**Hand-over note: customer visit, indoor cat toy**

The customer is a pet-accessories brand. It sells under its own name and has its goods made by a contract toy moulder. It wants a self-rolling ball for cats that are alone indoors: the cat touches it, it runs off, and it gets itself out of corners. They plan 300,000 a year.

**What it must do**
- Measure 38 to 48 mm across: too big to swallow, small enough to bat. Weigh 50 g at most.
- Roll at 0.25 m/s or more on a hard floor, and start from rest on a 4 degree slope, as old floors have.
- Turn back within 2 seconds when it meets a wall or chair leg.
- Run for 1 hour on a charge, and charge from the USB-C lead packed with it.
- Have one control for the owner, a light that shows its state, and wake when the cat knocks it.

**What it must stand**
- Falls of 0.75 m onto tile, and being held still or twisted by hand while it runs.
- Claws and teeth. Nothing that a cat can hook may come off under a 50 N pull, and the owner must not be able to reach the battery.
- Cat hair and dust. Hair must not wind into anything, and the charging port must stay clean between charges.
- Dry rooms only, wiped with a damp cloth. No water rating is asked for.
- It must be quiet on tile and leave no marks on wood.

**The maker**
- Its injection tools open along one line, without side actions.
- Assembly is by hand at benches. There is no soldering on that line.

The designer's answer:

## What the floor and the cat ask for

I work the drive at the brief's 50 g and a 43 mm ball. A ribbed tread is wanted for grip. With 72 ribs the pitch is 5°, so starting means tipping over half a pitch, 2.5°. On the 4° slope the drive must give 0.050 × 9.81 × 21.5 × sin 6.5° = 1.2 mN·m.

The other cases:
- **Held or twisted:** the shell stops or turns against the motor, and the gears must not take it.
- **Fall of 0.75 m:** I assume 500 g of deceleration on whatever is heavy inside.
- **Pull of 50 N:** on the port's cover and on any edge.

## What turns against what

| Layout | At the brief's limits | Verdict |
|---|---|---|
| Driven wheels or a tail through the shell | A turning joint on the outside winds in hair | Out |
| Motor and cell hang as the pendulum | 7.7 g at 10 mm gives 0.76 mN·m, below 1.2; port and button would also need wires across the joint | Out |
| Motor, cell and board fast to the shell, dead weight swings | About 1.4 mN·m; no wire crosses the joint | Chosen |

The motor lies on the roll axis. The weight hangs, and the reaction turns the shell. The button sits at one pole of that axis, because on the tread the floor would press it at every turn.

The stack along the axis sets the diameter. From the rear pole come shell, gearmotor (17 mm), deck, cell (5.2 mm), board, switch and cap: 42 mm from skin to cap top. The ball is 43 mm.

## Getting enough pull from the weight

The weight is a zinc crescent, 10.2 to 17 mm in radius and 9.2 mm high. It weighs about 13.3 g with its centre 10.2 mm off the axis: 0.0133 × 9.81 × 10.2 = 1.33 mN·m. The carrier brings this to about 1.4.

This rules out screws between the shell halves. A 3.6 mm boss inside the 18 mm band would push the weight's rim in to about 13.7 mm and cost over half its pull. The halves therefore close on a cemented lap, with four snap hooks that hold it while it sets. The weight clears the hooks by 0.68 mm, or 0.53 mm with the carrier's play taken up.

## Carrying the weight through a fall

On the gearbox's 2 mm shaft, 16 g at 500 g is 78 N, 13 mm from the bush. That is about 1,300 MPa, and the shaft bends. So the weight's acetal carrier runs on the outside of the motor's sleeve, 16.3 mm in diameter, over about 11 mm and to both sides of the weight's centre. The shaft carries the torque and only a light side push from the clutch. Diametral play is 0.3 mm, and end play is 0.3 mm each way. In a fall toward the rear pole the carrier meets its seat first, and the weight lands on three or four of eight ribs, 1 mm behind it, only if the carrier's shelf bends. The shelf's strength has still to be worked out.

## Torque along the drive

| Item | mN·m |
|---|---|
| Needed on the slope, at 50 g | 1.2 |
| Weight goes over the top | 1.4 |
| Gearmotor, rated | 5 |
| Clutch slips | about 10 |
| Gearmotor stall, estimate | 50 |

The 105:1 gearbox gives 140 rpm, or 0.31 m/s. Two leaves in the carrier's floor rest in a 12-tooth star wheel on the shaft and click over at about 10 mN·m, which limits what a twist can put on the gears. That is twice the gearmotor's rating, so its maker must confirm that peak.

Against a wall the weight loops, 2.3 times a second, and the motor's current swings by an estimated 10 mA each way. The controller reads this across 0.47 Ω, shorts the motor for 0.5 s and starts it the other way. Each start ramps over 1 s, about one swing of the weight, so that the weight stays down.

## A port that shuts, and a cover that stays

The USB-C socket stands upright beside the switch, under the button cap. The cap is therefore both button and dust cover, and one opening serves both. Four lugs snap it into the light ring.

A closed link on the cap hangs on a tongue of the ring, and a blade on the frame keeps it there. The link's two legs measure 2.5 × 1.8 mm each, so 50 N gives 50 / 9 = 5.6 MPa. The PC tongue sees about 40 MPa. The legs should tear at about 65 N and PC yields at about 60 MPa, but neither sum counts a tooth's nick or the tongue's sharp root.

## Power, board and leads

The cell holds 3.7 V × 90 mAh = 0.33 Wh, and the ball draws 0.3 W: 1.1 hours. A charger on the board feeds it at 80 mA. The board also carries the button's switch, a vibration switch that wakes the ball, and the LEDs behind the ring. Charger, controller, motor bridge and LEDs aren't in the model yet.

Three cores run from the cell and two from the motor, each set to a plug on top of the board. The motor's lead lies in a groove with a floor and behind a fence, away from the weight.

Apart from the board's small electronics, bought parts are the gearmotor, cell, switches, sockets, plugs and three 1.7 × 6 screws.

## Pieces for one-way tools

| Piece | Material, process | What that asks of the shape |
|---|---|---|
| Skin | Silicone, compression moulded | Stretches off a ball core |
| Button cap | Silicone, compression moulded | A slide forms the link |
| Light ring | PC, injection moulded | Core reaches through the floor under the lips |
| Front half | ABS, injection moulded | Windows shut off between core and cavity |
| Rear half | ABS, injection moulded | Pockets outside let the cavity form the barbs |
| Frame | ABS, injection moulded | Sleeve and screw wells drafted from the rear |
| Carrier | Acetal (POM), injection moulded | Bore follows the sleeve's draft; studs heat-staked |
| Star wheel | PA6, injection moulded | Bore open from end to end |
| Weight | Zinc, die-cast and tumbled | 1.5° draft, cored stud holes |
| Board | FR4, two layers | All parts on top |
| Cell liners, pad | PET tape, foam tape, die-cut | Plain outlines |

At 300,000 a year every shaped piece earns its own tool. The limit on side actions holds for the injection tools; the two silicone moulds use a removable core and a slide.

## Order at the bench

1. Press the star wheel onto the shaft and the gearmotor into the frame. Stick in the cell, press the board down onto its foam pad, and plug in both leads.
2. Hang the cap on the ring's tongue and snap it in. Cement the ring into the front half.
3. Bring the frame in from behind, so that its blade locks the link. Drive three screws through frame and board into the ring.
4. Slide on the carrier with its staked weight, then cement and snap on the rear half.
5. Stretch the skin over the ball and let its lip close under the ring.

The ball doesn't open again. That is to keep the owner from the cell, and it also means that a worn cell ends the ball.

## Check against the brief

| Target | Verdict |
|---|---|
| 38 to 48 mm | Met: 43 mm, at most 43.4 with the skin stretched on |
| 50 g | Met on paper: the pieces add up to about 45 g |
| 0.25 m/s | Met at 3.7 V: 0.31 m/s. Not shown at the end of a charge: at 3.0 V the ball would make only an estimated 0.24 m/s, so the controller stops the motor at 3.2 V, where 0.24 × 3.2 / 3.0 = 0.26 m/s; that costs a little of the running time. So thin a margin rests on the estimate, and the speed at 3.2 V must be measured; if it is short, the motor must be geared faster |
| 4° start | Met on paper: about 5° |
| Turns back in 2 s | To be tested: sensing (up to 0.65 s) and the 0.5 s stop come before the 1 s ramp, so full speed takes up to 2.15 s, and 10 mA across 0.47 Ω is only 4.7 mV. If the ball turns late, stop or ramp must be cut. Escape from corners is to be tested too |
| 1 hour | To be tested with the 3.2 V stop: 1.1 h takes the whole charge, with little in hand for an aged cell |
| USB-C lead | To be tested: the socket takes in only 4.5 mm of the plug |
| One control, light, wakes at a knock | Open: both switches are drawn, but LEDs and controller must still be placed on the board; the controller's program is still to be written |
| Fall; held or twisted | To be tested, with the clutch's slip torque |
| Claws, teeth, 50 N pull | Missed: a cat may lift the skin's edge. The link is to be tested |
| Battery out of reach | To be tested: the shell is cemented, but the lap must resist prying, also after falls |
| Hair and dust | Met for hair: no moving joint outside. Dust under the cap to be tested |
| Damp cloth | To be tested: the cap is a dust cover and no water seal |
| Quiet, no marks | To be tested; the ball rolls on silicone, but the hard ring can touch when a cat tips it over |
| One-way injection tools, no bench soldering | Met, if the board comes with its parts soldered on, and the gearmotor and cell with their leads and plugs fitted |

Weak spots that stay open:
- The centre of mass lies an estimated 0.25 mm behind the tread's middle. The ball leans about 4° and runs in a slight curve, well inside the 32° tread.
- A free ball's rocking weight can swing the current as far as a wall does, though at half the rate. The controller has to tell them apart by timing.
- The upright USB-C socket is only 5 mm high. A plug's metal shell is usually longer than its mouth is deep, so the plug stands proud, and its hold must be tried with the packed lead. If it is poor, the lead needs a shorter plug or the board a deeper socket.

One more weak spot bars release. The skin is held by stretch, four keys and a lip tucked 0.9 mm under the ring, without glue. A determined cat may lift that edge, and could swallow what it tears off. Common glues don't hold on silicone. Either a silicone adhesive over a primer must prove itself in a trial on this skin and shell, or the ring must clamp a thicker lip against the front half, which changes both parts and the order at the bench. The model that follows has neither, and the ball can't be released until the edge holds a 50 N pull.

design.py (build123d, millimetres) builds the pieces and their assembly, and ends with product, the parts list, where each made piece names the folder of its shop programs. Its other words: bodies: what moves as one, the first standing still; joins: how the copies of a body hold; joints: a tree, each at 0 in the pose drawn; couples: gears, screws, belts and cables; rolls: how it runs on the floor; cables: drawn only; order: each copy with the way it comes from, and how far; show: about six seconds of the product at work; set: formed after fitting; along: threaded on before the wire is fixed; limbs: a latch, tab or flap that bends as part of its piece; yearly: how many are made in a year; spec: the ratings, loads, sizes and flows of such a product; drives: what moves each axis; unit: two parts of one bought reducer or screw. Part 1 of 2:

FILE: design.py
"""Self-rolling pet ball: a gearmotor fixed in the shell turns against a hanging weight."""
import math

from build123d import *


# Shell and drive are built about the ball's centre, with Z toward the button and X along the symbol's bar.
BALL_R = 21.5
DRAFT, SLIGHT_DRAFT, LEAD_IN = 1, 0.6, 0.3
CLEAR, CATCH_PLAY = 0.1, 0.2  # between mouldings that locate each other, and under a barb
ROOT, CORNER = 0.25, 0.5  # rounds at the roots of ribs and posts, and inside walls

# Skin
RIB_COUNT, RIB_HEIGHT = 72, 0.4
TREAD_REACH, TREAD_STEPS = 32, 4  # degrees and sections to each side of the equator
SEAM_ANGLE, SEAM_WIDTH, SEAM_DEPTH = -20, 0.15, 0.1  # the mould's parting line
SKIN_GRIP = 0.2  # stretch on the shell, which swells the skin a little past the size drawn
KEY_WIDTH, KEY_HEIGHT, KEY_ROUND, KEY_LEAD, KEY_X, KEY_Z = 5.6, 3.6, 1, 0.5, 19, -2.2  # pads that find and fill the hooks' pockets

# Button cap
CAP_R, CAP_TOP = 10, 20.5
CAP_WALL, CAP_RIM, CAP_GRIP, CAP_ROUND = 1.3, 1.2, 0.05, 0.2
SYMBOL_R, SYMBOL_WIDTH, SYMBOL_GAP, SYMBOL_Z, SYMBOL_ROUND = 3.5, 1.1, 36, 19.7, 0.3
BAR_FROM, BAR_TO = 0.9, 4.4
STEM_D, STEM_GAP = 2.5, 0.3  # the stem stands clear of the switch, so that a knock doesn't work it
TETHER_Y, TETHER_WIDTH, TETHER_THICK, TETHER_Z = 8.1, 7, 1.8, 5.9  # a closed link that slides out 6 mm; its legs tear at about 65 N
TETHER_SLOT, TETHER_BAR, TETHER_ROUND = 2, 2.8, 2
LUG_ANGLES, LUG_ARC, LUG_PROUD, LUG_Z, LUG_HEIGHT = (18, 162, 225, 315), 28, 0.6, 16.4, 1
FLAP_OPEN = 110  # how far the cap bends back on its tether

# Light ring
RING_R = 14.5
LIP_R, RING_LAND = 13.6, 0.5  # the skin's lip tucks under the ring's edge
FLOOR_Z, CEILING_Z = 17.3, 16.2  # floor of the recess under the cap
SPIGOT_WALL, SPIGOT_Z, SPIGOT_KEY_WIDTH, SPIGOT_KEY_PROUD = 1.1, 13.8, 2, 0.6
NOTCH_R, NOTCH_Y, NOTCH_Z = 6, -9.3, 18.1  # scoop for a finger nail
PLUNGER_HOLE, USB_HOLE = 3.2, (9.3, 3.6)
TONGUE_WIDTH, TONGUE_Z = 1.7, 14.8  # stands through the tether's link
BOSS_D, PILOT_D, PILOT_DEPTH = 3.6, 1.45, 4  # the pilot is 0.85 of the screw, as PC needs

# Shell halves
SHELL_R, SHELL_WALL, NECK_R = 20, 1.2, 12.6
BAND_R, LAP_R, LAP_LENGTH = 18, 19, 1.5  # the wall thickens toward the lap joint
HOOK_COUNT, HOOK_WIDTH, HOOK_THICK, HOOK_X, HOOK_ROOT, HOOK_TOP = 4, 4, 0.95, 18.8, -4.5, 4
BARB, CATCH_Z, SLIT = 0.6, 2.2, 1  # the barb is measured over its ledge
WINDOW_X, WINDOW_WIDTH, WINDOW_TOP, SHUT_OFF = 18.9, 4.6, 4.3, 1.5
CUT_OUT, WINDOW_RUN, POCKET_RUN = 3, 8, 12  # how far windows and hook pockets run out of the wall
SEAT_ANGLES, SEAT_R, SEAT_KEY_R, RIB = (45, 135, 235, 305), 15.2, 16.2, 1  # ribs that centre the frame
SEAT_GAP = 0.4  # the screws close on ring, board and frame alone; the ribs back the deck only in a fall
STOP_COUNT, STOP_R, STOP_GAP = 8, 15.8, 1  # ribs on which the weight lands in a fall on the rear pole
THRUST_R, PIP_D, END_PLAY = 6.5, 2.6, 0.3  # seat behind the carrier, and pip behind the motor's shaft

# Frame
DECK_R, DECK_Z, FRAME_WALL = 17, 5.4, 1  # the deck roofs the motor's tags
SCREW_R, SCREW_ANGLES, SCREW_HOLE = 10.5, (52, 128, 270), 1.9
POST_D, POST_BORE, POST_FLOOR = 5.4, 3.6, 1.7
DOWEL_AT, DOWEL_D, DOWEL_LENGTH, DOWEL_POST_D = (5.2, -9), 1.2, 3, 2.4
BLADE_Y, BLADE, BLADE_LEAD = 6.25, (7.2, 1.7), 0.5  # keys the board, and locks the tether on the ring's tongue
POCKET_PLAY, POCKET_HEIGHT, POCKET_SIDE, POCKET_END, POCKET_STOP = 0.2, 2.5, 16, 5, (3, 2)
SLEEVE_R, SLEEVE_BORE_R, SLEEVE_DRAFT = 8.15, 7, 0.8  # the sleeve holds the motor, and is the pendulum's axle
SHOULDER_R, SHOULDER_Z, SHOULDER_RUN = 9.5, 3.6, 1
CRUSH, CRUSH_X, CRUSH_CREST, CRUSH_NOSE, CRUSH_LEAD = 0.1, 1.8, 0.1, 0.6, 1.5  # ribs that guide and grip the motor
CRUSH_LENGTH, CRUSH_RAMP = 1.5, 0.5  # they grip only the can's end, beside the deck, so that the sleeve stays round
WAY_X, WAY_END, WAY, WAY_DEPTH = -4.2, -8.5, (2, 7.8), 0.8  # groove for the motor's lead, open only into the sleeve
FENCE_R, FENCE_FROM, FENCE_ARC, FENCE_HEIGHT = 15.9, 198, 26, 2  # keeps that lead from the deck's rim

# Gearmotor: a 10 x 8 can on a 12 x 10 spur gearbox, which its maker builds to this length
CAN_D, CAN_FLATS, CAN_LENGTH, MOTOR_Z = 10, 8, 11, 3
ROTOR_D, ROTOR_LENGTH, ROTOR_POLES, ROTOR_SLOT, AIR_GAP = 6, 8, 3, 1, 0.2
SPINDLE_D, RUN = 1, 0.02  # the play of its bushes and gears to each side
TAB_X, TAB = 2.5, (1.2, 0.3, 0.7)  # solder tags
GEARBOX, GEARBOX_PLATE, GEARBOX_ROUND = (12, 10, 6), 0.8, 0.8
PILLAR_D, PILLAR_PITCH, BUSH_D, BUSH_LENGTH = 1.6, (9.4, 7.4), 4, 0.4
MODULE, PINION_TEETH, WHEEL_TEETH, STAGES, GEAR_FACE = 0.15, 10, 32, 4, 0.9
SHAFT_D, SHAFT_FLAT, SHAFT_LENGTH = 2, 1.5, 3.6
OUTPUT_RPM = 140  # slow enough to start the ball without throwing the weight over the top

# Pendulum
WEIGHT_RI, WEIGHT_RO, WEIGHT_CHORD, WEIGHT_Z, WEIGHT_HEIGHT, WEIGHT_ROUND = 10.2, 17, 3.4, -5.6, 9.2, 0.5
WEIGHT_DRAFT = 1.5
STUD_R, STUD_ANGLES, STUD_D = 13.4, (222, 270, 318), 2
HEAD_D, HEAD_HEIGHT, HEAD_SEAT_D, HEAD_SEAT_DEPTH = 3, 0.9, 3.4, 1.2
CUP_PLAY, CUP_WALL, CUP_ROUND, CUP_OPEN_R = 0.3, 1.1, 1.5, 6.9  # the carrier runs dry on the sleeve, to both sides of the weight's centre
SHELF_R, SHELF_ARC, SHELF_THICK, GUSSET_HEIGHT = 15.2, 112, 1.2, 6

# Slip clutch: two leaves of the carrier rest in a star wheel, and click over at about 10 mN m, so no knock reaches the gears
STAR_TEETH, STAR_R, STAR_ROOT_R, STAR_ROUND, STAR_LENGTH, STAR_LEAD = 12, 3.1, 2.45, 0.25, 2.8, 0.7
LEAF_X, LEAF_TIP, LEAF_ROOT, LEAF_HEIGHT, NOSE_R, NOSE_X = 3.2, 0.7, 1.3, 1.8, 0.6, 3.15  # the leaves taper, so that they bend evenly
LEAF_LENGTH, LEAF_SLOT, LEAF_ROUND = 6.3, 1.2, 1  # a slot frees each leaf from the floor, and its root is rounded on both sides
HUB_PLAY, BORE_PLAY = 0.2, 0.1
BORE_RIB_ANGLES, BORE_RIB_D = (215, 325), 0.5  # crush ribs that press the shaft onto its flat without stretching the hub

# Board and electrics
BOARD_D, BOARD_THICK, BOARD_Z = 26, 0.8, 12
LEAD_NOTCH_X, LEAD_NOTCH_WIDTH = 10.6, 4  # the leads come up through the board's rim
SWITCH_SIDE, SWITCH_BODY, SWITCH_HEIGHT, SWITCH_TRAVEL, PLUNGER_D = 4.5, 3, 5, 0.25, 2.5  # on PTS647 lands
SWITCH_FEET, SWITCH_FOOT, SWITCH_LID, COLLAR_D, COLLAR_HEIGHT = (5.2, 3.2), (1, 0.6, 0.3), 0.3, 3.3, 1
USB_SHELL, USB_MOUTH, USB_TONGUE = (8.94, 3.26), (8.34, 2.56), (6.69, 0.7)  # USB Type-C receptacle
USB_Y, USB_HEIGHT, USB_BASE, TONGUE_LENGTH = -6, 5, 0.5, 4.45  # USB Type-C tongue
USB_LEGS, USB_LEG, USB_EAR, USB_LEG_HOLE = (4.8, 4.3), (0.5, 0.3, 1), (0.5, 1.2, 0.3), 0.7
USB_PEG_X, USB_PEG_D, USB_PEG_HOLE = 3.75, 0.5, 0.66  # the GT-USB-7051A's two locating pegs
SENSOR, SENSOR_CAP, SENSOR_AT = (4.5, 1.6), 0.8, (0, 3.9)  # ball vibration switch
JACK_X, JACK_Y, JACK_DEPTH, JACK_HEIGHT, JACK_PITCH, JACK_WALL = 7.6, 0.5, 4.3, 1.4, 1.2, 0.5  # JST ACH
PLUG_HEIGHT, PLUG_WALL, PLUG_KEY, PLUG_GRIP = 1.2, 0.4, 1, 0.04
CELL, CELL_ROUND, CELL_GUARD, GUARD_HEIGHT = (27.5, 12.5, 5.2), 0.8, 4, 3  # pouch cell, and the thin end that holds its protection
CELL_X, CELL_Y = 0.5, -1
LINER, LINER_ROUND = (22, 11, 0.2), 1  # double-sided tape: it holds the pouch, and guards it from the lead and the socket's legs
PAD, PAD_ROUND = (8, 11, 1.5), 1  # drawn free; the board squeezes it by a third
SCREW_D, SCREW_LENGTH, SCREW_PITCH, SCREW_TIP = 1.7, 6, 0.64, 0.2
SCREW_HEAD_D, SCREW_HEAD_HEIGHT, SCREW_HEAD_ROUND, SCREW_CROSS = 3.2, 1.4, 0.5, (1.7, 0.4, 0.8)
WIRE_D, CORE_PITCH = 0.6, 0.8  # 30 AWG
# The way of each of the cell's cores: in a slack loop over its thin end, and up through the board's notch
CELL_BENDS = (
    ((11.5, -8.5, 7.2), (11.5, -9, 8.4), (11.4, -8.5, 10), (11.5, -6.5, 10.8), (11.5, -3.4, 9.8), (11.7, -1.7, 10.3), (11.7, -0.8, 11.9), (11.3, -0.7, 12.6)),
    ((12.2, -8.5, 7.3), (12.2, -8.9, 8.4), (12.2, -8.3, 10), (12.3, -6.1, 10.9), (12.3, -2.9, 9.6), (12.3, -0.6, 10.3), (12.2, 0.2, 11.8), (11, 0.5, 13.2)),
    ((13, -8.5, 7.4), (13, -8.8, 8.4), (12.9, -8.4, 9.8), (13, -6.1, 10.9), (13.1, -1.2, 10.1), (13, 0.4, 10.6), (12.4, 1.5, 11.9), (11, 1.8, 13.3)))
# The way of each of the motor's cores: from its tag along the groove, behind the fence round the cell's corner, and up to the board
MOTOR_BENDS = (
    ((-3.3, -1.1, 3.9), (-4.4, -2.6, 4.2), (-4.6, -4.4, 4.9), (-4.5, -6.7, 5.1), (-4.8, -7.8, 5.6), (-6.1, -8.7, 6.2), (-9, -8.8, 5.9), (-12.2, -8.5, 5.9), (-13.8, -7.1, 6),
     (-14.4, -4.9, 7), (-14.3, -2.4, 8.7), (-14.1, -0.2, 9.8), (-13.3, 0.8, 11.2), (-12.2, 1.1, 12.4), (-11, 1.1, 13.2)),
    ((1.8, -1.3, 3.7), (0, -1.9, 3.7), (-2.2, -2.1, 3.7), (-3.5, -3.1, 4.1), (-3.8, -4.6, 4.9), (-3.7, -6.6, 5), (-4.1, -8.1, 5.6), (-5.5, -9, 6.7), (-9, -8.9, 6.7),
     (-12.2, -8.6, 6.7), (-13.8, -7.1, 6.8), (-14.4, -5.2, 7.8), (-14.3, -3, 9.3), (-14.1, -1.2, 10.3), (-13.3, -0.3, 11.4), (-12.2, -0.1, 12.4), (-11, -0.1, 13.2)))

FOOT = (Align.CENTER, Align.CENTER, Align.MIN)
TOP = (Align.CENTER, Align.CENTER, Align.MAX)


def leg(radius, other):
    """The second coordinate of a point on a circle."""
    return math.sqrt(radius**2 - other**2)


def polar(radius, angle):
    return radius * math.cos(math.radians(angle)), radius * math.sin(math.radians(angle))


def lean(height, angle=DRAFT):
    return height * math.tan(math.radians(angle))


def turned(angles):
    return Locations(*[Rot(0, 0, angle) for angle in angles])


def corners(sketch, *points):
    """The corners of a sketch that lie at the given points."""
    return [sketch.vertices().sort_by_distance((*point, 0))[0] for point in points]


def roots(part, z):
    """The inside edges of a part at one height."""
    return part.edges().filter_by_position(Axis.Z, z - 0.01, z + 0.01).filter_by(Edge.is_interior)


CAVITY_R = SHELL_R - SHELL_WALL
RING_Z = leg(BALL_R, RING_R)
CAP_Z = leg(BALL_R, CAP_R)
LIP_Z = leg(SHELL_R, LIP_R)
BAND_Z = leg(CAVITY_R, BAND_R - CLEAR)
BOARD_TOP = BOARD_Z + BOARD_THICK
CELL_Z = DECK_Z + LINER[2]
TAG_Z = MOTOR_Z + TAB[2]
GEARBOX_Z = MOTOR_Z - CAN_LENGTH
FACE_Z = GEARBOX_Z - GEARBOX[2]
HUB_Z = FACE_Z - BUSH_LENGTH - HUB_PLAY
CUP_Z = HUB_Z - LEAF_HEIGHT
WEIGHT_TOP = WEIGHT_Z + WEIGHT_HEIGHT
KEYHOLE_Y = BLADE_Y - BLADE[1] / 2 - CLEAR
KEYHOLE_WIDTH = BLADE[0] + 2 * CLEAR
RATIO = (WHEEL_TEETH / PINION_TEETH) ** STAGES
PINION_D, WHEEL_D = MODULE * PINION_TEETH, MODULE * WHEEL_TEETH
GEAR_STEP = (GEARBOX[2] - 2 * GEARBOX_PLATE) / STAGES
GEAR_Z = [GEARBOX_Z - GEARBOX_PLATE - (stage + 0.5) * GEAR_STEP for stage in range(STAGES)]
SCREWS = [polar(SCREW_R, angle) for angle in SCREW_ANGLES]
STUDS = [polar(STUD_R, angle) for angle in STUD_ANGLES]


def tread_section(step):
    """The ring of ribs at one latitude: full height at the equator, none at the tread's edge."""
    pitch = 360 / RIB_COUNT
    crest, z = polar(BALL_R, TREAD_REACH * step / TREAD_STEPS)
    root = crest - RIB_HEIGHT * (1 - (step / TREAD_STEPS) ** 2)
    rib = Edge.make_three_point_arc((*polar(root, 0), z), (*polar(crest, pitch / 2), z), (*polar(root, pitch), z))
    return Face(Wire([rib.rotate(Axis.Z, k * pitch) for k in range(RIB_COUNT)]))


def skin_body():
    """The ball's outside as one solid: a tread of rounded ribs that fade out into two smooth shoulders."""
    with BuildPart() as body:
        loft([tread_section(step) for step in range(-TREAD_STEPS, TREAD_STEPS + 1)])
        edge_r, edge_z = polar(BALL_R, TREAD_REACH)
        with BuildSketch(Plane.YZ):
            with BuildLine():
                RadiusArc((0, BALL_R), (edge_r, edge_z), BALL_R)
                Polyline((edge_r, edge_z), (0, edge_z), (0, BALL_R))
            make_face()
            mirror(about=Plane.XZ)
        revolve(axis=Axis.Z)
    return body.part


def skin_room():
    """What the skin is stretched over: the shell, less a key for each hook's pocket, and the light ring's edge."""
    inner, lip_r = SHELL_R - SKIN_GRIP, LIP_R - SKIN_GRIP / 2
    lip = (lip_r, leg(inner, lip_r))
    with BuildPart() as key:
        with BuildSketch(Plane.YZ.offset(KEY_X)):
            with Locations((0, KEY_Z)):
                RectangleRounded(KEY_WIDTH, KEY_HEIGHT, KEY_ROUND)
        extrude(amount=BALL_R - KEY_X)
        chamfer(key.faces().sort_by(Axis.X)[0].edges(), KEY_LEAD)
    with BuildPart() as room:
        with BuildSketch(Plane.XZ.rotated((0, 0, 180 / HOOK_COUNT))):
            with BuildLine():
                ThreePointArc((0, -inner), (inner, 0), lip)
                Polyline(lip, (RING_R, RING_Z - RING_LAND), (RING_R, BALL_R + 1), (0, BALL_R + 1), (0, -inner))
            make_face()
        revolve(axis=Axis.Z)
        with PolarLocations(0, HOOK_COUNT, start_angle=-SEAM_ANGLE):
            add(key.part, mode=Mode.SUBTRACT)
    return room.part


def make_skin(hollow=True):
    with BuildPart() as skin:
        add(skin_body())
        if hollow:
            add(skin_room(), mode=Mode.SUBTRACT)
        # The parting line runs from the ring into the tread on both sides
        with BuildSketch(Plane.XZ):
            Circle(BALL_R + 1)
            Circle(BALL_R - SEAM_DEPTH, mode=Mode.SUBTRACT)
        extrude(amount=SEAM_WIDTH / 2, both=True, mode=Mode.SUBTRACT)
    return skin.part


def make_button_cap():
    rim_r, skirt_r, stem_z = CAP_R + CAP_GRIP, CAP_R - CAP_RIM, BOARD_TOP + SWITCH_HEIGHT + STEM_GAP
    dome_r = (rim_r**2 + (CAP_TOP - CAP_Z) ** 2) / (2 * (CAP_TOP - CAP_Z))
    stem_root, skirt_root = [(r, CAP_TOP - dome_r + leg(dome_r - CAP_WALL, r)) for r in (STEM_D / 2, skirt_r)]
    with BuildPart() as lug:  # snaps under the ring's lip
        with BuildSketch(Plane.XZ.rotated((0, 0, -LUG_ARC / 2))):
            Polygon((skirt_r + CLEAR, LUG_Z), (CAP_R - CLEAR, LUG_Z), (CAP_R + LUG_PROUD, LUG_Z + LUG_HEIGHT / 2),
                    (CAP_R + LUG_PROUD, LUG_Z + LUG_HEIGHT), (skirt_r + CLEAR, LUG_Z + LUG_HEIGHT), align=None)
        revolve(axis=Axis.Z, revolution_arc=LUG_ARC)
    with BuildPart() as tether:
        with BuildSketch(Plane.XZ.offset(-TETHER_Y)) as link:
            with Locations((0, TETHER_Z)):
                Rectangle(TETHER_WIDTH, CAP_Z - TETHER_Z, align=(Align.CENTER, Align.MIN))
            fillet(link.vertices().group_by(Axis.Y)[0], TETHER_ROUND)
            with Locations((0, FLOOR_Z)):
                RectangleRounded(TETHER_SLOT, FLOOR_Z - TETHER_Z - TETHER_BAR, CORNER, align=(Align.CENTER, Align.MAX), mode=Mode.SUBTRACT)
        extrude(amount=TETHER_THICK / 2, both=True)
    with BuildPart() as cap:
        with BuildSketch(Plane.XZ) as section:
            with BuildLine():
                RadiusArc((0, CAP_TOP), (rim_r, CAP_Z), dome_r)
                Polyline((rim_r, CAP_Z), (rim_r, FLOOR_Z + LEAD_IN), (rim_r - LEAD_IN, FLOOR_Z), (skirt_r, FLOOR_Z), skirt_root)
                RadiusArc(stem_root, skirt_root, dome_r - CAP_WALL)
                Polyline(stem_root, (STEM_D / 2, stem_z), (0, stem_z), (0, CAP_TOP))
            make_face()
            fillet(section.vertices().group_by(Axis.X)[-1].sort_by(Axis.Y)[-1], CAP_ROUND)
        revolve(axis=Axis.Z)
        with turned(LUG_ANGLES):
            add(lug.part)
        add(tether.part)
        # Power symbol
        with BuildSketch(Plane.XY.offset(SYMBOL_Z)):
            with BuildLine(mode=Mode.PRIVATE) as arc:
                CenterArc((0, 0), SYMBOL_R, SYMBOL_GAP, 360 - 2 * SYMBOL_GAP)
            SlotArc(arc.edge(), SYMBOL_WIDTH)
            with Locations(((BAR_FROM + BAR_TO) / 2, 0)):
                SlotCenterToCenter(BAR_TO - BAR_FROM, SYMBOL_WIDTH)
        extrude(amount=BALL_R - SYMBOL_Z, mode=Mode.SUBTRACT)
        fillet(cap.edges().filter_by_position(Axis.Z, SYMBOL_Z - 0.001, SYMBOL_Z + 0.001), SYMBOL_ROUND)
    return cap.part


def lug_pocket():
    """Opens the recess's corner from below, and leaves a lip for one of the cap's lugs."""
    arc = LUG_ARC + 2 * math.degrees(LEAD_IN / CAP_R)
    with BuildPart() as pocket:
        with BuildSketch(Plane.XZ.rotated((0, 0, -arc / 2))):
            with Locations((CAP_R + LUG_PROUD + CLEAR, LUG_Z + LUG_HEIGHT + CLEAR)):
                Rectangle(LUG_PROUD + CAP_RIM + 2 * CLEAR, LUG_Z + LUG_HEIGHT - CEILING_Z + CORNER, align=(Align.MAX, Align.MAX))
        revolve(axis=Axis.Z, revolution_arc=arc)
    return pocket.part


def keyhole():
    """The tether drops through its inner half and is pushed outward onto the tongue; the frame's blade then fills that half."""
    with BuildPart() as hole:
        with BuildSketch(Plane.XY.offset(CEILING_Z)):
            with Locations((0, KEYHOLE_Y)):
                RectangleRounded(KEYHOLE_WIDTH, TETHER_Y + TETHER_THICK / 2 + 1.5 * CLEAR - KEYHOLE_Y, LEAD_IN, align=(Align.CENTER, Align.MIN))
        extrude(amount=FLOOR_Z - CEILING_Z + ROOT)
    return hole.part


def make_light_ring():
    outer, inner = NECK_R - CLEAR, NECK_R - CLEAR - SPIGOT_WALL
    with BuildPart() as tongue:
        with BuildSketch(Plane.XZ.offset(TETHER_THICK / 2 - TETHER_Y)), Locations((0, TONGUE_Z)):
            RectangleRounded(TONGUE_WIDTH, FLOOR_Z - CATCH_PLAY - TONGUE_Z, CORNER, align=(Align.CENTER, Align.MIN))
        extrude(amount=TETHER_Y - TETHER_THICK / 2 - inner - SPIGOT_WALL / 2)
    with BuildPart() as ring:
        with BuildSketch(Plane.XZ) as section:
            with BuildLine():
                RadiusArc((CAP_R, CAP_Z), (RING_R, RING_Z), BALL_R)
                Polyline((RING_R, RING_Z), (RING_R, RING_Z - RING_LAND), (LIP_R, LIP_Z), (outer, LIP_Z),
                         (outer, SPIGOT_Z + LEAD_IN), (outer - LEAD_IN, SPIGOT_Z), (inner + lean(CEILING_Z - SPIGOT_Z), SPIGOT_Z),
                         (inner, CEILING_Z), (0, CEILING_Z), (0, FLOOR_Z), (CAP_R, FLOOR_Z), (CAP_R, CAP_Z))
            make_face()
            fillet(corners(section, (outer, LIP_Z), (CAP_R, FLOOR_Z)), ROOT)
        revolve(axis=Axis.Z)
        with Locations((0, NOTCH_Y, NOTCH_Z + NOTCH_R)):
            Sphere(NOTCH_R, rotation=(0, 90, 0), mode=Mode.SUBTRACT)
        # Key, screw bosses and openings
        with Locations((outer, 0, SPIGOT_Z)):
            Box(2 * SPIGOT_KEY_PROUD, SPIGOT_KEY_WIDTH, LIP_Z - SPIGOT_Z, align=FOOT)
        with Locations(*[(x, y, BOARD_TOP) for x, y in SCREWS]):
            Cone(BOSS_D / 2, BOSS_D / 2 + lean(PILOT_DEPTH), PILOT_DEPTH, align=FOOT)
            Cylinder(PILOT_D / 2, PILOT_DEPTH, align=FOOT, mode=Mode.SUBTRACT)
            Cone(PILOT_D / 2 + LEAD_IN, PILOT_D / 2, LEAD_IN, align=FOOT, mode=Mode.SUBTRACT)
        fillet(roots(ring, CEILING_Z), ROOT)
        with BuildSketch(Plane.XY.offset(CEILING_Z)):
            Circle(PLUNGER_HOLE / 2)
            with Locations((0, USB_Y)):
                SlotOverall(*USB_HOLE)
        extrude(amount=FLOOR_Z - CEILING_Z, mode=Mode.SUBTRACT)
        chamfer(ring.edges(Select.LAST).group_by(Axis.Z)[0], LEAD_IN)
        add(keyhole(), mode=Mode.SUBTRACT)
        add(tongue.part)
        with turned(LUG_ANGLES):
            add(lug_pocket(), mode=Mode.SUBTRACT)
    return ring.part


def catch_window():
    """A pocket down the front half's outside; its floor is the ledge that a hook catches on."""
    with BuildPart() as window:
        with BuildSketch(Plane.XY.offset(CATCH_Z - CATCH_PLAY)):
            with Locations((WINDOW_X, 0)):
                Rectangle(CUT_OUT, WINDOW_WIDTH, align=(Align.MIN, Align.CENTER))
        extrude(amount=WINDOW_RUN, taper=-SHUT_OFF)
    return window.part


def make_front_half():
    neck, band, seat_z = (NECK_R, leg(CAVITY_R, NECK_R)), (BAND_R - CLEAR, BAND_Z), DECK_Z + SEAT_GAP
    with BuildPart() as seats:
        # Ribs that back the frame, each with a key for one of its notches
        for radius, z, height in ((SEAT_R, seat_z, LIP_Z - seat_z), (SEAT_KEY_R, DECK_Z - FRAME_WALL, FRAME_WALL + SEAT_GAP)):
            with BuildSketch(Plane.XY.offset(z)):
                with turned(SEAT_ANGLES), Locations((radius, 0)):
                    Rectangle(SHELL_R - radius, RIB, align=(Align.MIN, Align.CENTER))
            extrude(amount=height, taper=-SLIGHT_DRAFT if z == seat_z else 0)
        Sphere(SHELL_R - SHELL_WALL / 2, mode=Mode.INTERSECT)
    with BuildPart() as half:
        with BuildSketch(Plane.XZ.rotated((0, 0, 90 / HOOK_COUNT))) as section:
            with BuildLine():
                RadiusArc((LIP_R, LIP_Z), (SHELL_R, 0), SHELL_R)
                Polyline((SHELL_R, 0), (LAP_R + LEAD_IN, 0), (LAP_R + lean(LAP_LENGTH), LEAD_IN), (LAP_R, LAP_LENGTH), (BAND_R, LAP_LENGTH), band)
                RadiusArc(neck, band, CAVITY_R)
                Polyline(neck, (NECK_R, LIP_Z - LEAD_IN), (NECK_R + LEAD_IN, LIP_Z), (LIP_R, LIP_Z))
            make_face()
            fillet(corners(section, (LAP_R, LAP_LENGTH)), ROOT)
            fillet(corners(section, band), 4 * CORNER)
        revolve(axis=Axis.Z)
        add(seats.part)
        fillet(half.edges(Select.NEW), ROOT)
        # The rebate runs on upward for each hook, and meets its window
        with BuildSketch(Plane.XY.offset(LAP_LENGTH - 2 * ROOT)):
            with PolarLocations(LAP_R, HOOK_COUNT):
                Rectangle(4 * HOOK_THICK, WINDOW_WIDTH - 2 * CLEAR)
            Circle(LAP_R, mode=Mode.INTERSECT)
        extrude(amount=WINDOW_TOP - LAP_LENGTH + 2 * ROOT, mode=Mode.SUBTRACT)
        with PolarLocations(0, HOOK_COUNT):
            add(catch_window(), mode=Mode.SUBTRACT)
        add(neck_notch(), mode=Mode.SUBTRACT)
    return half.part


def neck_notch():
    """Takes the light ring's key."""
    with BuildPart() as notch:
        with Locations((NECK_R, 0, SPIGOT_Z - CLEAR)):
            Box(2 * SPIGOT_KEY_PROUD, SPIGOT_KEY_WIDTH + 2 * CLEAR, LIP_Z - SPIGOT_Z + 1, align=FOOT)
    return notch.part


def hook_pocket():
    """A pocket down the rear half's outside, through which the mould forms the underside of a barb."""
    with BuildPart() as pocket:
        with BuildSketch(Plane.XY.offset(CATCH_Z)):
            with Locations((HOOK_X, 0)):
                Rectangle(CUT_OUT, HOOK_WIDTH + 2 * SLIT, align=(Align.MIN, Align.CENTER))
        extrude(amount=-POCKET_RUN, taper=-DRAFT)
    return pocket.part


def hook_room():
    """Frees a hook from the wall beside it."""
    with BuildPart() as room:
        with BuildSketch(Plane.XY.offset(HOOK_ROOT)):
            with Locations((HOOK_X, 0)):
                Rectangle(4 * HOOK_THICK, HOOK_WIDTH + 2 * SLIT)
        extrude(amount=LAP_LENGTH - HOOK_ROOT)
    return room.part


def make_rear_half():
    lip_r, lip_z, band = LAP_R - CLEAR, LAP_LENGTH - CLEAR, (BAND_R - CLEAR, -BAND_Z)
    thrust_z, pip_z = CUP_Z - END_PLAY, FACE_Z - SHAFT_LENGTH - END_PLAY
    thrust_edge = (leg(CAVITY_R, thrust_z), thrust_z)
    thrust_foot, pip_foot = [(r, -leg(CAVITY_R, r)) for r in (THRUST_R - CLEAR, PIP_D / 2 + CLEAR)]
    back, foot_z = HOOK_X - HOOK_THICK, 2 * HOOK_ROOT - 1
    foot_x = back - lean(HOOK_TOP - foot_z)
    with BuildPart() as hook:
        with BuildSketch(Plane.XZ):
            Polygon((foot_x, foot_z), (HOOK_X, foot_z), (HOOK_X, CATCH_Z), (LAP_R + BARB, CATCH_Z),
                    (LAP_R + BARB, CATCH_Z + LEAD_IN), (HOOK_X - CLEAR, HOOK_TOP), (back, HOOK_TOP), align=None)
        extrude(amount=HOOK_WIDTH, both=True)
        with BuildSketch(Plane.YZ) as outline:
            with Locations((0, HOOK_ROOT)):
                Trapezoid(HOOK_WIDTH, HOOK_TOP - HOOK_ROOT, 90 - DRAFT, align=(Align.CENTER, Align.MIN))
                Trapezoid(2 * HOOK_WIDTH, HOOK_ROOT - foot_z, 90 - DRAFT, align=(Align.CENTER, Align.MAX))
            fillet(corners(outline, (-HOOK_WIDTH / 2, HOOK_ROOT), (HOOK_WIDTH / 2, HOOK_ROOT)), CORNER)
        extrude(amount=SHELL_R, mode=Mode.INTERSECT)
        # Only the foot is trimmed into the wall
        with BuildPart(mode=Mode.INTERSECT):
            Sphere(SHELL_R - SHELL_WALL / 2, rotation=(0, 0, 180))
            Cylinder(SHELL_R, SHELL_R, align=FOOT)
    with BuildPart() as stops:
        with BuildSketch(Plane.XY.offset(WEIGHT_Z - STOP_GAP)):
            with PolarLocations(STOP_R, STOP_COUNT, start_angle=180 / STOP_COUNT):
                Rectangle(SHELL_R - STOP_R, RIB, align=(Align.MIN, Align.CENTER))
        extrude(amount=-GUSSET_HEIGHT, taper=-DRAFT)
        Sphere(SHELL_R - SHELL_WALL / 2, mode=Mode.INTERSECT)
    with BuildPart() as half:
        with BuildSketch(Plane.XZ.rotated((0, 0, 180 / HOOK_COUNT))) as section:
            with BuildLine():
                RadiusArc((SHELL_R, 0), (0, -SHELL_R), SHELL_R)
                Polyline((SHELL_R, 0), (lip_r + lean(lip_z), 0), (lip_r, lip_z - LEAD_IN), (lip_r - LEAD_IN / 2, lip_z), (BAND_R, lip_z), band)
                RadiusArc(band, thrust_edge, CAVITY_R)
                Polyline(thrust_edge, (THRUST_R, thrust_z), thrust_foot)
                RadiusArc(thrust_foot, pip_foot, CAVITY_R)
                Polyline(pip_foot, (PIP_D / 2, pip_z), (0, pip_z), (0, -SHELL_R))
            make_face()
            fillet(corners(section, (lip_r, 0), thrust_foot, pip_foot), ROOT)
            fillet(corners(section, band), 4 * CORNER)
        revolve(axis=Axis.Z)
        add(stops.part)
        with PolarLocations(0, HOOK_COUNT):
            add(hook_room(), mode=Mode.SUBTRACT)
            add(hook.part)
            add(hook_pocket(), mode=Mode.SUBTRACT)
    return half.part


def crush_rib(reach):
    """A rib in the sleeve, which the can touches at x = 0: a lead-in, a straight crest that guides the can, and a short raised one that it crushes."""
    foot_z, grip_z, top_z = GEARBOX_Z + LEAD_IN, MOTOR_Z - CRUSH_LENGTH, DECK_Z - FRAME_WALL
    with BuildPart() as rib:
        for z, crest in ((foot_z, CRUSH_NOSE), (foot_z + CRUSH_LEAD, 0), (grip_z - CRUSH_RAMP, 0), (grip_z, -CRUSH), (top_z, -CRUSH)):
            land, side = CRUSH_CREST / 2 + lean(z - foot_z, SLIGHT_DRAFT), (RIB - CLEAR) / 2 + lean(z - foot_z, SLEEVE_DRAFT)
            with BuildSketch(Plane.XY.offset(z)):
                Polygon((crest, -land), (crest + CRUSH_NOSE, -side), (reach, -side), (reach, side), (crest + CRUSH_NOSE, side), (crest, land), align=None)
        loft(ruled=True)
    return rib.part


def make_frame():
    under, post_height = DECK_Z - FRAME_WALL, BOARD_Z - DECK_Z
    pocket_x, pocket_y = CELL[0] / 2 + POCKET_PLAY, CELL[1] / 2 + POCKET_PLAY
    end_r, roof_r = SLEEVE_R - lean(SHOULDER_Z - GEARBOX_Z, SLEEVE_DRAFT), SLEEVE_BORE_R - lean(under - GEARBOX_Z, SLEEVE_DRAFT)
    with BuildPart() as frame:
        with BuildSketch(Plane.XY.offset(under)):
            Circle(DECK_R)
            with turned(SEAT_ANGLES), Locations((SEAT_KEY_R - CLEAR, 0)):
                Rectangle(2 * FRAME_WALL, RIB + 2 * CLEAR, align=(Align.MIN, Align.CENTER), mode=Mode.SUBTRACT)
        extrude(amount=FRAME_WALL)
        chamfer(frame.faces().sort_by(Axis.Z)[-1].edges(), LEAD_IN)
        # Motor sleeve, with a shoulder for the carrier's mouth
        with BuildSketch(Plane.XZ.rotated((0, 0, 30))) as section:
            Polygon((SLEEVE_BORE_R, GEARBOX_Z), (end_r - LEAD_IN, GEARBOX_Z), (end_r, GEARBOX_Z + LEAD_IN), (SLEEVE_R, SHOULDER_Z),
                    (SHOULDER_R, SHOULDER_Z), (SHOULDER_R + SHOULDER_RUN, under), (roof_r, under), align=None)
            fillet(corners(section, (SLEEVE_R, SHOULDER_Z)), ROOT)
        revolve(axis=Axis.Z)
        with PolarLocations(CAN_D / 2, 2):
            add(crush_rib(SLEEVE_BORE_R + LEAD_IN - CAN_D / 2))
        with Locations(*[Pos(x, y) * Rot(0, 0, angle) for x in (-CRUSH_X, CRUSH_X) for y, angle in ((CAN_FLATS / 2, 90), (-CAN_FLATS / 2, 270))]):
            add(crush_rib(SLEEVE_BORE_R + CLEAR - CAN_FLATS / 2))
        # Walls round the cell, and the fence for the motor's lead
        with BuildSketch(Plane.XY.offset(DECK_Z)):
            with Locations((CELL_X, 0)), PolarLocations(pocket_x, 2):
                Rectangle(FRAME_WALL + CLEAR, POCKET_END, align=(Align.MIN, Align.CENTER))
            with Locations((0, CELL_Y - pocket_y)):
                Rectangle(*POCKET_STOP, align=(Align.CENTER, Align.MAX))
        extrude(amount=POCKET_HEIGHT, taper=DRAFT)
        with BuildSketch(Plane.XZ.rotated((0, 0, FENCE_FROM))), Locations((FENCE_R, under + CLEAR)):
            Trapezoid(FRAME_WALL, FENCE_HEIGHT + FRAME_WALL, 90 - DRAFT, align=(Align.MIN, Align.MIN))
        revolve(axis=Axis.Z, revolution_arc=FENCE_ARC)
        # The wall between two of the posts, and the blade that rises from it through the board into the ring
        for width, top in ((POCKET_SIDE, BOARD_Z), (BLADE[0], FLOOR_Z)):
            with BuildSketch(Plane.XY.offset(DECK_Z)), Locations((0, BLADE_Y)):
                Rectangle(width, BLADE[1])
            extrude(amount=top - DECK_Z, taper=SLIGHT_DRAFT)
        chamfer(frame.edges().group_by(Axis.Z)[-1], BLADE_LEAD)
        # Posts and dowel that carry the board
        with Locations((*DOWEL_AT, BOARD_Z)):
            Cone(DOWEL_POST_D / 2 + lean(post_height), DOWEL_POST_D / 2, post_height, align=TOP)
            Cylinder(DOWEL_D / 2, DOWEL_LENGTH - LEAD_IN, align=FOOT)
        with Locations((*DOWEL_AT, BOARD_Z + DOWEL_LENGTH)):
            Cone(DOWEL_D / 2, DOWEL_D / 2 - LEAD_IN, LEAD_IN, align=TOP)
        with Locations(*[(x, y, BOARD_Z) for x, y in SCREWS]):
            Cone(POST_D / 2 + lean(post_height, SLIGHT_DRAFT), POST_D / 2, post_height, align=TOP)
            Cylinder(SCREW_HOLE / 2, POST_FLOOR, align=TOP, mode=Mode.SUBTRACT)
        fillet(roots(frame, DECK_Z).filter_by(lambda edge: edge.center().length < FENCE_R), ROOT)
        with Locations(*[(x, y, SHOULDER_Z) for x, y in SCREWS]):
            Cone(POST_BORE / 2 + lean(post_height), POST_BORE / 2, BOARD_Z - POST_FLOOR - SHOULDER_Z, align=FOOT, mode=Mode.SUBTRACT)
        # The lead's groove has the shoulder for its floor; inside the sleeve it goes through, and passes the plug
        with BuildSketch(Plane.XY.offset(DECK_Z)) as way, Locations((WAY_X, WAY_END)):
            RectangleRounded(*WAY, WAY_DEPTH, align=(Align.CENTER, Align.MIN))
        extrude(amount=-WAY_DEPTH, mode=Mode.SUBTRACT)
        with BuildSketch(Plane.XY.offset(DECK_Z)):
            add(way.sketch_local)
            Circle(roof_r - CLEAR, mode=Mode.INTERSECT)
        extrude(amount=-FRAME_WALL, mode=Mode.SUBTRACT)
    return frame.part


def shaft_outline(play=0.0):
    """The output shaft's section with its flat; play widens only the round."""
    with BuildSketch() as outline:
        Circle((SHAFT_D + play) / 2)
        with Locations((0, SHAFT_FLAT - SHAFT_D / 2)):
            Rectangle(2 * SHAFT_D, SHAFT_D, align=(Align.CENTER, Align.MIN), mode=Mode.SUBTRACT)
    return outline.sketch


def make_star_wheel():
    end_z, rib_z = HUB_Z - STAR_LENGTH, HUB_Z - 2 * LEAD_IN
    with BuildPart() as star:
        with BuildSketch(Plane.XY.offset(end_z)) as outline:
            Polygon(*[polar(STAR_R if k % 2 else STAR_ROOT_R, k * 180 / STAR_TEETH) for k in range(2 * STAR_TEETH)], align=None)
            fillet(outline.vertices(), STAR_ROUND)
            add(shaft_outline(BORE_PLAY), mode=Mode.SUBTRACT)
        extrude(amount=STAR_LENGTH)
        chamfer(star.faces().sort_by(Axis.Z)[-1].inner_wires().edges(), LEAD_IN)
        # Its tapered end spreads the carrier's leaves
        with BuildSketch(Plane.XZ):
            Polygon((STAR_R - STAR_LEAD, end_z), (STAR_R, end_z), (STAR_R, end_z + STAR_LEAD), align=None)
        revolve(axis=Axis.Z, mode=Mode.SUBTRACT)
        with turned(BORE_RIB_ANGLES), Locations(((SHAFT_D + BORE_RIB_D) / 2 - CRUSH, 0, rib_z)):
            Cylinder(BORE_RIB_D / 2, rib_z - end_z, align=TOP)
            Cone(BORE_RIB_D / 2, CLEAR / 2, LEAD_IN, align=FOOT)
    return star.part


def cup_bore(z):
    """The carrier's inside radius, which follows the sleeve's draft."""
    return SLEEVE_R + CUP_PLAY / 2 - lean(SHOULDER_Z - z, SLEEVE_DRAFT)


def leaf_slots():
    """Free the back of each leaf from the carrier's floor."""
    with BuildPart() as slots:
        with BuildSketch(Plane.XY.offset(CUP_Z)):
            with Locations((0, -LEAF_LENGTH / 2)), GridLocations(2 * (LEAF_X + LEAF_TIP) + LEAF_SLOT, 0, 2, 1):
                SlotOverall(LEAF_LENGTH, LEAF_SLOT, rotation=90)
        extrude(amount=LEAF_HEIGHT + CORNER)
    return slots.part


def make_carrier(staked=True):
    mouth_z, seat_z, shelf_z = SHOULDER_Z - END_PLAY, WEIGHT_TOP - HEAD_SEAT_DEPTH, WEIGHT_Z - SHELF_THICK
    waist_r, tip_r = cup_bore(WEIGHT_Z) + CUP_WALL, (STUD_D - CLEAR) / 2
    back_x, end_y = LEAF_X + LEAF_TIP, NOSE_R + LEAD_IN
    heel = (waist_r - lean(WEIGHT_Z - CUP_Z, SLIGHT_DRAFT), CUP_Z)
    with BuildPart() as gusset:
        with BuildSketch(Plane.XZ):
            Polygon((waist_r - CORNER, shelf_z), (waist_r - CORNER, shelf_z - GUSSET_HEIGHT), (SHELF_R - CORNER, shelf_z), align=None)
        extrude(amount=RIB, both=True)
        with BuildSketch(Plane.YZ), Locations((0, shelf_z)):
            Trapezoid(RIB, GUSSET_HEIGHT, 90 - SLIGHT_DRAFT, rotation=180, align=(Align.CENTER, Align.MIN))
        extrude(amount=SHELF_R, mode=Mode.INTERSECT)
    with BuildPart() as carrier:
        # A cup that turns on the sleeve, between the frame's shoulder and the rear half's seat
        with BuildSketch(Plane.XZ.rotated((0, 0, 90))) as section:
            Polygon((CUP_OPEN_R, CUP_Z), heel, (waist_r, WEIGHT_Z), (waist_r - lean(mouth_z - WEIGHT_Z, SLIGHT_DRAFT), mouth_z), (cup_bore(mouth_z) + LEAD_IN, mouth_z),
                    (cup_bore(mouth_z - LEAD_IN), mouth_z - LEAD_IN), (cup_bore(HUB_Z), HUB_Z), (CUP_OPEN_R, HUB_Z), align=None)
            fillet(corners(section, heel), CUP_ROUND)
            fillet(corners(section, (cup_bore(HUB_Z), HUB_Z)), CORNER)
        revolve(axis=Axis.Z)
        # The clutch's leaves stand across its open floor
        with BuildSketch(Plane.XY.offset(CUP_Z)) as floor:
            Circle(CUP_OPEN_R + LEAD_IN)
            Circle(CUP_OPEN_R - CLEAR, mode=Mode.SUBTRACT)
            Polygon((LEAF_X, end_y), (back_x - LEAF_ROOT, -CUP_OPEN_R), (back_x, -CUP_OPEN_R), (back_x, end_y), align=None)
            mirror(about=Plane.YZ)
            Circle(CUP_OPEN_R + 2 * CLEAR, mode=Mode.INTERSECT)
            fillet(corners(floor, *[(x, -leg(CUP_OPEN_R, x)) for x in (LEAF_ROOT - back_x, back_x - LEAF_ROOT)]), LEAF_ROUND)
            with PolarLocations(NOSE_X, 2):
                Circle(NOSE_R)
        extrude(amount=LEAF_HEIGHT)
        add(leaf_slots(), mode=Mode.SUBTRACT)
        # Shelf for the weight
        with BuildSketch(Plane.XZ.rotated((0, 0, -90 - SHELF_ARC / 2))):
            with Locations((SHELF_R, WEIGHT_Z)):
                Rectangle(SHELF_R - waist_r + CORNER, SHELF_THICK, align=(Align.MAX, Align.MAX))
        revolve(axis=Axis.Z, revolution_arc=SHELF_ARC)
        fillet(roots(carrier, shelf_z), LEAD_IN)
        with turned(STUD_ANGLES):
            add(gusset.part)
        # Studs, drawn as they are after heat staking
        with Locations(*[(x, y, seat_z) for x, y in STUDS]):
            Cone(tip_r + lean(seat_z - WEIGHT_Z, WEIGHT_DRAFT), tip_r, seat_z - WEIGHT_Z, align=TOP)
            if staked:
                Cylinder(HEAD_D / 2, HEAD_HEIGHT, align=FOOT)
            else:
                Cone(tip_r, tip_r - CLEAR, HEAD_HEIGHT * (HEAD_D / (2 * tip_r - CLEAR)) ** 2, align=FOOT)
    return carrier.part


def make_weight():
    seat_z = WEIGHT_TOP - HEAD_SEAT_DEPTH
    with BuildPart() as weight:
        with BuildSketch(Plane.XZ) as section:
            with Locations(((WEIGHT_RI + WEIGHT_RO) / 2, WEIGHT_Z)):
                Trapezoid(WEIGHT_RO - WEIGHT_RI, WEIGHT_HEIGHT, 90 - WEIGHT_DRAFT, align=(Align.CENTER, Align.MIN))
            fillet(section.vertices().group_by(Axis.Y)[-1], WEIGHT_ROUND)
        revolve(axis=Axis.Z)
        # Only what hangs below a chord is kept, where each gram pulls most
        split(bisect_by=Plane.XZ.offset(WEIGHT_CHORD).shift_origin((0, -WEIGHT_CHORD, WEIGHT_Z)).rotated((WEIGHT_DRAFT, 0, 0)))
        with Locations(*[(x, y, seat_z) for x, y in STUDS]):
            Cone(HEAD_SEAT_D / 2, HEAD_SEAT_D / 2 + CLEAR, HEAD_SEAT_DEPTH, align=FOOT, mode=Mode.SUBTRACT)
            Cone(STUD_D / 2 + lean(seat_z - WEIGHT_Z, WEIGHT_DRAFT), STUD_D / 2, seat_z - WEIGHT_Z, align=TOP, mode=Mode.SUBTRACT)
    return weight.part


def board_outline():
    """A disc, notched for the frame's blade with the tether, and for each lead."""
    with BuildSketch() as outline:
        Circle(BOARD_D / 2)
        with Locations((0, KEYHOLE_Y + CLEAR)):
            RectangleRounded(KEYHOLE_WIDTH, BOARD_D, CORNER, align=(Align.CENTER, Align.MIN), mode=Mode.SUBTRACT)
        with Locations((0, JACK_Y)), PolarLocations(LEAD_NOTCH_X, 2):
            RectangleRounded(BOARD_D, LEAD_NOTCH_WIDTH, 2 * CORNER, align=(Align.MIN, Align.CENTER), mode=Mode.SUBTRACT)
    return outline.sketch


def make_board():
    with BuildPart() as board:
        with BuildSketch():
            add(board_outline())
            with Locations(*SCREWS):
                Circle(SCREW_HOLE / 2, mode=Mode.SUBTRACT)
            with Locations(DOWEL_AT):
                Circle(DOWEL_D / 2 + CLEAR, mode=Mode.SUBTRACT)
            with Locations((0, USB_Y)), GridLocations(*USB_LEGS, 2, 2):
                Circle(USB_LEG_HOLE / 2, mode=Mode.SUBTRACT)
            with Locations((0, USB_Y)), PolarLocations(USB_PEG_X, 2):
                Circle(USB_PEG_HOLE / 2, mode=Mode.SUBTRACT)
        extrude(amount=BOARD_THICK)
    return board.part


def make_cell_liner():
    with BuildPart() as liner:
        with BuildSketch():
            RectangleRounded(LINER[0], LINER[1], LINER_ROUND)
        extrude(amount=LINER[2])
    return liner.part


def make_cell_pad():
    with BuildPart() as pad:
        with BuildSketch():
            RectangleRounded(PAD[0], PAD[1], PAD_ROUND)
        extrude(amount=PAD[2])
    return pad.part


# Bought parts


def make_motor():
    with BuildPart() as motor:
        with BuildSketch(Plane.XY.offset(GEARBOX_Z)):
            Circle(CAN_D / 2)
            Rectangle(2 * CAN_D, CAN_FLATS, mode=Mode.INTERSECT)
        extrude(amount=CAN_LENGTH)
        chamfer(motor.edges().group_by(Axis.Z)[-1], LEAD_IN)
        with Locations((0, 0, GEARBOX_Z)):
            Cylinder(SPINDLE_D / 2 + RUN, CAN_LENGTH, align=FOOT, mode=Mode.SUBTRACT)
        with Locations((0, 0, GEARBOX_Z + CAN_LENGTH / 2)):
            Cylinder(ROTOR_D / 2 + AIR_GAP, ROTOR_LENGTH + 2 * AIR_GAP, mode=Mode.SUBTRACT)
        with Locations((-TAB_X, 0, MOTOR_Z), (TAB_X, 0, MOTOR_Z)):
            Box(*TAB, align=FOOT)
    return motor.part

def make_rotor():
    with BuildPart() as rotor:
        with Locations((0, 0, GEAR_Z[0])):
            Cylinder(PINION_D / 2 - RUN, GEAR_FACE)
            Cylinder(SPINDLE_D / 2, MOTOR_Z - GEAR_Z[0], align=FOOT)
        with Locations((0, 0, GEARBOX_Z + CAN_LENGTH / 2)):
            Cylinder(ROTOR_D / 2, ROTOR_LENGTH)
            with PolarLocations(ROTOR_D / 2, ROTOR_POLES):
                Box(ROTOR_D / 2, ROTOR_SLOT, ROTOR_LENGTH, mode=Mode.SUBTRACT)
    return rotor.part


def make_gearbox():
    lay_x = (PINION_D + WHEEL_D) / 2
    with BuildPart() as gearbox:
        for z in (GEARBOX_Z - GEARBOX_PLATE, FACE_Z):
            with BuildSketch(Plane.XY.offset(z)):
                RectangleRounded(GEARBOX[0], GEARBOX[1], GEARBOX_ROUND)
            extrude(amount=GEARBOX_PLATE)
        with BuildSketch(Plane.XY.offset(FACE_Z)):
            with GridLocations(*PILLAR_PITCH, 2, 2):
                Circle(PILLAR_D / 2)
            with Locations((lay_x, 0)):
                Circle(SPINDLE_D / 2)
        extrude(amount=GEARBOX[2])
        # Two clusters on the lay pin and one on the axis
        for z, lay, middle in zip(GEAR_Z, (WHEEL_D, PINION_D, WHEEL_D, PINION_D), (0, WHEEL_D, PINION_D, 0)):
            with Locations((lay_x, 0, z)):
                Cylinder(lay / 2, GEAR_FACE)
            if middle:
                with Locations((0, 0, z)):
                    Cylinder(middle / 2 + MODULE, GEAR_FACE)
        with Locations((0, 0, GEAR_Z[2])):
            Cylinder(SPINDLE_D / 2, GEAR_STEP, align=FOOT)
        with Locations((0, 0, FACE_Z - BUSH_LENGTH)):
            Cylinder(BUSH_D / 2, BUSH_LENGTH, align=FOOT)
            Cylinder(SHAFT_D / 2 + RUN, BUSH_LENGTH + GEARBOX_PLATE, align=FOOT, mode=Mode.SUBTRACT)
        with Locations((0, 0, GEARBOX_Z)):
            Cylinder(BUSH_D / 4, GEARBOX_PLATE, align=TOP, mode=Mode.SUBTRACT)
    return gearbox.part


def make_output_shaft():
    with BuildPart() as shaft:
        with BuildSketch(Plane.XY.offset(FACE_Z - SHAFT_LENGTH)):
            add(shaft_outline())
        extrude(amount=SHAFT_LENGTH)
        chamfer(shaft.edges().group_by(Axis.Z)[0], CLEAR)
        with Locations((0, 0, GEAR_Z[-1])):
            Cylinder(WHEEL_D / 2 - RUN, GEAR_FACE)
            Cylinder(SHAFT_D / 2, GEAR_Z[-1] - FACE_Z + BUSH_LENGTH, align=TOP)
    return shaft.part


def make_cell():
    with BuildPart() as cell:
        Box(*CELL, align=FOOT)
        with Locations((CELL[0] / 2, 0, GUARD_HEIGHT)):
            Box(2 * CELL_GUARD, CELL[1], CELL[2], align=FOOT, mode=Mode.SUBTRACT)
        fillet(cell.edges(), CELL_ROUND)
    return cell.part


def make_switch():
    with BuildPart() as switch:
        Box(SWITCH_SIDE, SWITCH_SIDE, SWITCH_BODY, align=FOOT)
        with GridLocations(*SWITCH_FEET, 2, 2):
            Box(*SWITCH_FOOT, align=FOOT)
        with Locations((0, 0, SWITCH_BODY - SWITCH_LID)):
            Cylinder(PLUNGER_D / 2 + RUN, SWITCH_LID, align=FOOT, mode=Mode.SUBTRACT)
            Cylinder(COLLAR_D / 2 + RUN, COLLAR_HEIGHT + SWITCH_TRAVEL, align=TOP, mode=Mode.SUBTRACT)
    return switch.part


def make_plunger():
    with BuildPart() as plunger:
        with Locations((0, 0, SWITCH_BODY - SWITCH_LID)):
            Cylinder(PLUNGER_D / 2, SWITCH_HEIGHT - SWITCH_BODY + SWITCH_LID, align=FOOT)
            Cylinder(COLLAR_D / 2, COLLAR_HEIGHT, align=TOP)
    return plunger.part


def make_usb_socket():
    with BuildPart() as socket:
        with BuildSketch():
            SlotOverall(*USB_SHELL)
        extrude(amount=USB_HEIGHT)
        with GridLocations(*USB_LEGS, 2, 2):
            Box(*USB_EAR, align=FOOT)
            Box(*USB_LEG, align=TOP)
        with PolarLocations(USB_PEG_X, 2):
            Cylinder(USB_PEG_D / 2, BOARD_THICK - CLEAR, align=TOP)
        with BuildSketch(Plane.XY.offset(USB_BASE)):
            SlotOverall(*USB_MOUTH)
        extrude(amount=USB_HEIGHT, mode=Mode.SUBTRACT)
        Box(*USB_TONGUE, USB_BASE + TONGUE_LENGTH, align=FOOT)
    return socket.part


def make_vibration_switch():
    length, side = SENSOR
    with BuildPart() as sensor:
        with Locations((0, 0, side / 2)):
            Cylinder(side / 2 - CLEAR, length, rotation=(0, 90, 0))
            with GridLocations(length - SENSOR_CAP, 0, 2, 1):
                Box(SENSOR_CAP, side, side)
    return sensor.part


def plug_width(poles):
    return poles * JACK_PITCH + 2 * PLUG_WALL


def make_jack(poles):  # stands on the board, open upward and toward its lead
    with BuildPart() as jack:
        Box(plug_width(poles) + 2 * JACK_WALL, JACK_DEPTH, JACK_HEIGHT, align=FOOT)
        add(make_plug(poles, grip=0), mode=Mode.SUBTRACT)
    return jack.part


def make_plug(poles, grip=PLUG_GRIP):  # with a key on one side
    with BuildPart() as plug:
        with BuildSketch(Plane.XY.offset(JACK_HEIGHT - PLUG_HEIGHT)):
            with Locations((0, -JACK_WALL / 2)):
                Rectangle(plug_width(poles) + grip, JACK_DEPTH - JACK_WALL)
            with Locations((plug_width(poles) / 2, 0)):
                Rectangle(JACK_WALL, PLUG_KEY)
        extrude(amount=PLUG_HEIGHT)
    return plug.part


def make_screw():
    with BuildPart() as screw:
        Cylinder(SCREW_HEAD_D / 2, SCREW_HEAD_HEIGHT, align=FOOT)
        fillet(screw.edges().sort_by(Axis.Z)[-1], SCREW_HEAD_ROUND)
        with Locations((0, 0, SCREW_HEAD_HEIGHT)), PolarLocations(0, 2, angular_range=180):
            Box(*SCREW_CROSS, align=TOP, mode=Mode.SUBTRACT)
        Cylinder(SCREW_D / 2, SCREW_LENGTH - SCREW_TIP, align=TOP)
        with Locations((0, 0, -SCREW_LENGTH)):
            Cone(SCREW_D / 2 - SCREW_TIP, SCREW_D / 2, SCREW_TIP, align=FOOT)
    return screw.part


# The ball rests on its tread with the button toward the front and the weight hanging.
BALL = Pos(0, 0, BALL_R) * Rot(90, 0, 0)
FRONT, REAR = [0, -1, 0], [0, 1, 0]


def spot(x, y, z):
    """A point of the ball, on the floor's axes."""
    return [x, -z, y + BALL_R]


def to_plug(side, y):
    """Where a core enters its plug: side is -1 or 1."""
    return side * (JACK_X + JACK_DEPTH / 2), y, BOARD_TOP + JACK_HEIGHT - PLUG_HEIGHT / 2


def cell_core(place, bends):
    """From the cell's protection board to a pole of its plug: place is -1, 0 or 1."""
    start = (CELL_X + (CELL[0] - CELL_GUARD) / 2 + place * CORE_PITCH, CELL_Y - CELL[1] / 2, CELL_Z + CELL_ROUND)
    return [start, *bends, to_plug(1, JACK_Y + place * JACK_PITCH)]


def motor_core(side, bends):
    """From one of the motor's tags to a pole of its plug: side is -1 or 1."""
    return [(side * TAB_X, -TAB[1] / 2, TAG_Z), *bends, to_plug(-1, JACK_Y - side * JACK_PITCH / 2)]


if __name__ == "__main__":
    on_board, on_cell = BALL * Pos(0, 0, BOARD_TOP), BALL * Pos(CELL_X, CELL_Y)
    cell_jack, motor_jack = on_board * Pos(JACK_X, JACK_Y) * Rot(0, 0, 90), on_board * Pos(-JACK_X, JACK_Y) * Rot(0, 0, -90)
    liner, screw = make_cell_liner(), make_screw()
    assembly = Compound(children=[
        BALL * Rot(0, 0, SEAM_ANGLE) * make_skin(),  # Skin-1
        BALL * make_button_cap(),  # Button cap-1
        BALL * make_light_ring(),  # Light ring-1
        BALL * make_front_half(),  # Front half-1
        BALL * make_rear_half(),  # Rear half-1
        BALL * make_frame(),  # Frame-1
        BALL * make_motor(),  # Motor-1
        BALL * make_rotor(),  # Motor rotor-1
        BALL * make_gearbox(),  # Gearbox-1
        BALL * make_output_shaft(),  # Output shaft-1
        BALL * make_star_wheel(),  # Star wheel-1
        BALL * make_carrier(),  # Carrier-1
        BALL * make_weight(),  # Weight-1
        on_cell * Pos(0, 0, CELL_Z) * make_cell(),  # Cell-1
        on_cell * Pos(-CELL_GUARD / 2, 0, DECK_Z) * liner,  # Cell liner-1
        on_cell * Pos(-CELL_GUARD / 2, 0, CELL_Z + CELL[2]) * liner,  # Cell liner-2
        BALL * Pos(0, CELL_Y, BOARD_Z - PAD[2]) * make_cell_pad(),  # Cell pad-1
        BALL * Pos(0, 0, BOARD_Z) * make_board(),  # Board-1
        on_board * make_switch(),  # Tact switch-1
        on_board * make_plunger(),  # Switch plunger-1
        on_board * Pos(0, USB_Y) * make_usb_socket(),  # USB socket-1
        on_board * Pos(*SENSOR_AT) * make_vibration_switch(),  # Vibration switch-1
        cell_jack * make_jack(3),  # Cell socket-1
        cell_jack * make_plug(3),  # Cell plug-1
        motor_jack * make_jack(2),  # Motor socket-1
        motor_jack * make_plug(2),  # Motor plug-1
        *[BALL * Pos(x, y, BOARD_Z - POST_FLOOR) * Rot(180, 0, 0) * screw for x, y in SCREWS],  # Screw
    ])

GEARMOTOR = f"gear motor 3.7 V 0.45 A stall {OUTPUT_RPM} rpm, 10 x 8 can on a 12 x 10 spur gearbox {RATIO:.0f}:1, 2 mm shaft with flat"
TACT_SWITCH = "tact switch, surface mount, 4.5 x 4.5 x 5, 3.5 N, 12 V 50 mA"
MOTOR_PARTS = ["Motor-1", "Motor rotor-1", "Gearbox-1", "Output shaft-1"]
CORES = [*zip(("red", "black", "yellow"), map(cell_core, (-1, 0, 1), CELL_BENDS)), *zip(("blue", "red"), map(motor_core, (-1, 1), MOTOR_BENDS))]

product = {
    "name": "Self-rolling pet ball",
    "yearly": 300000,
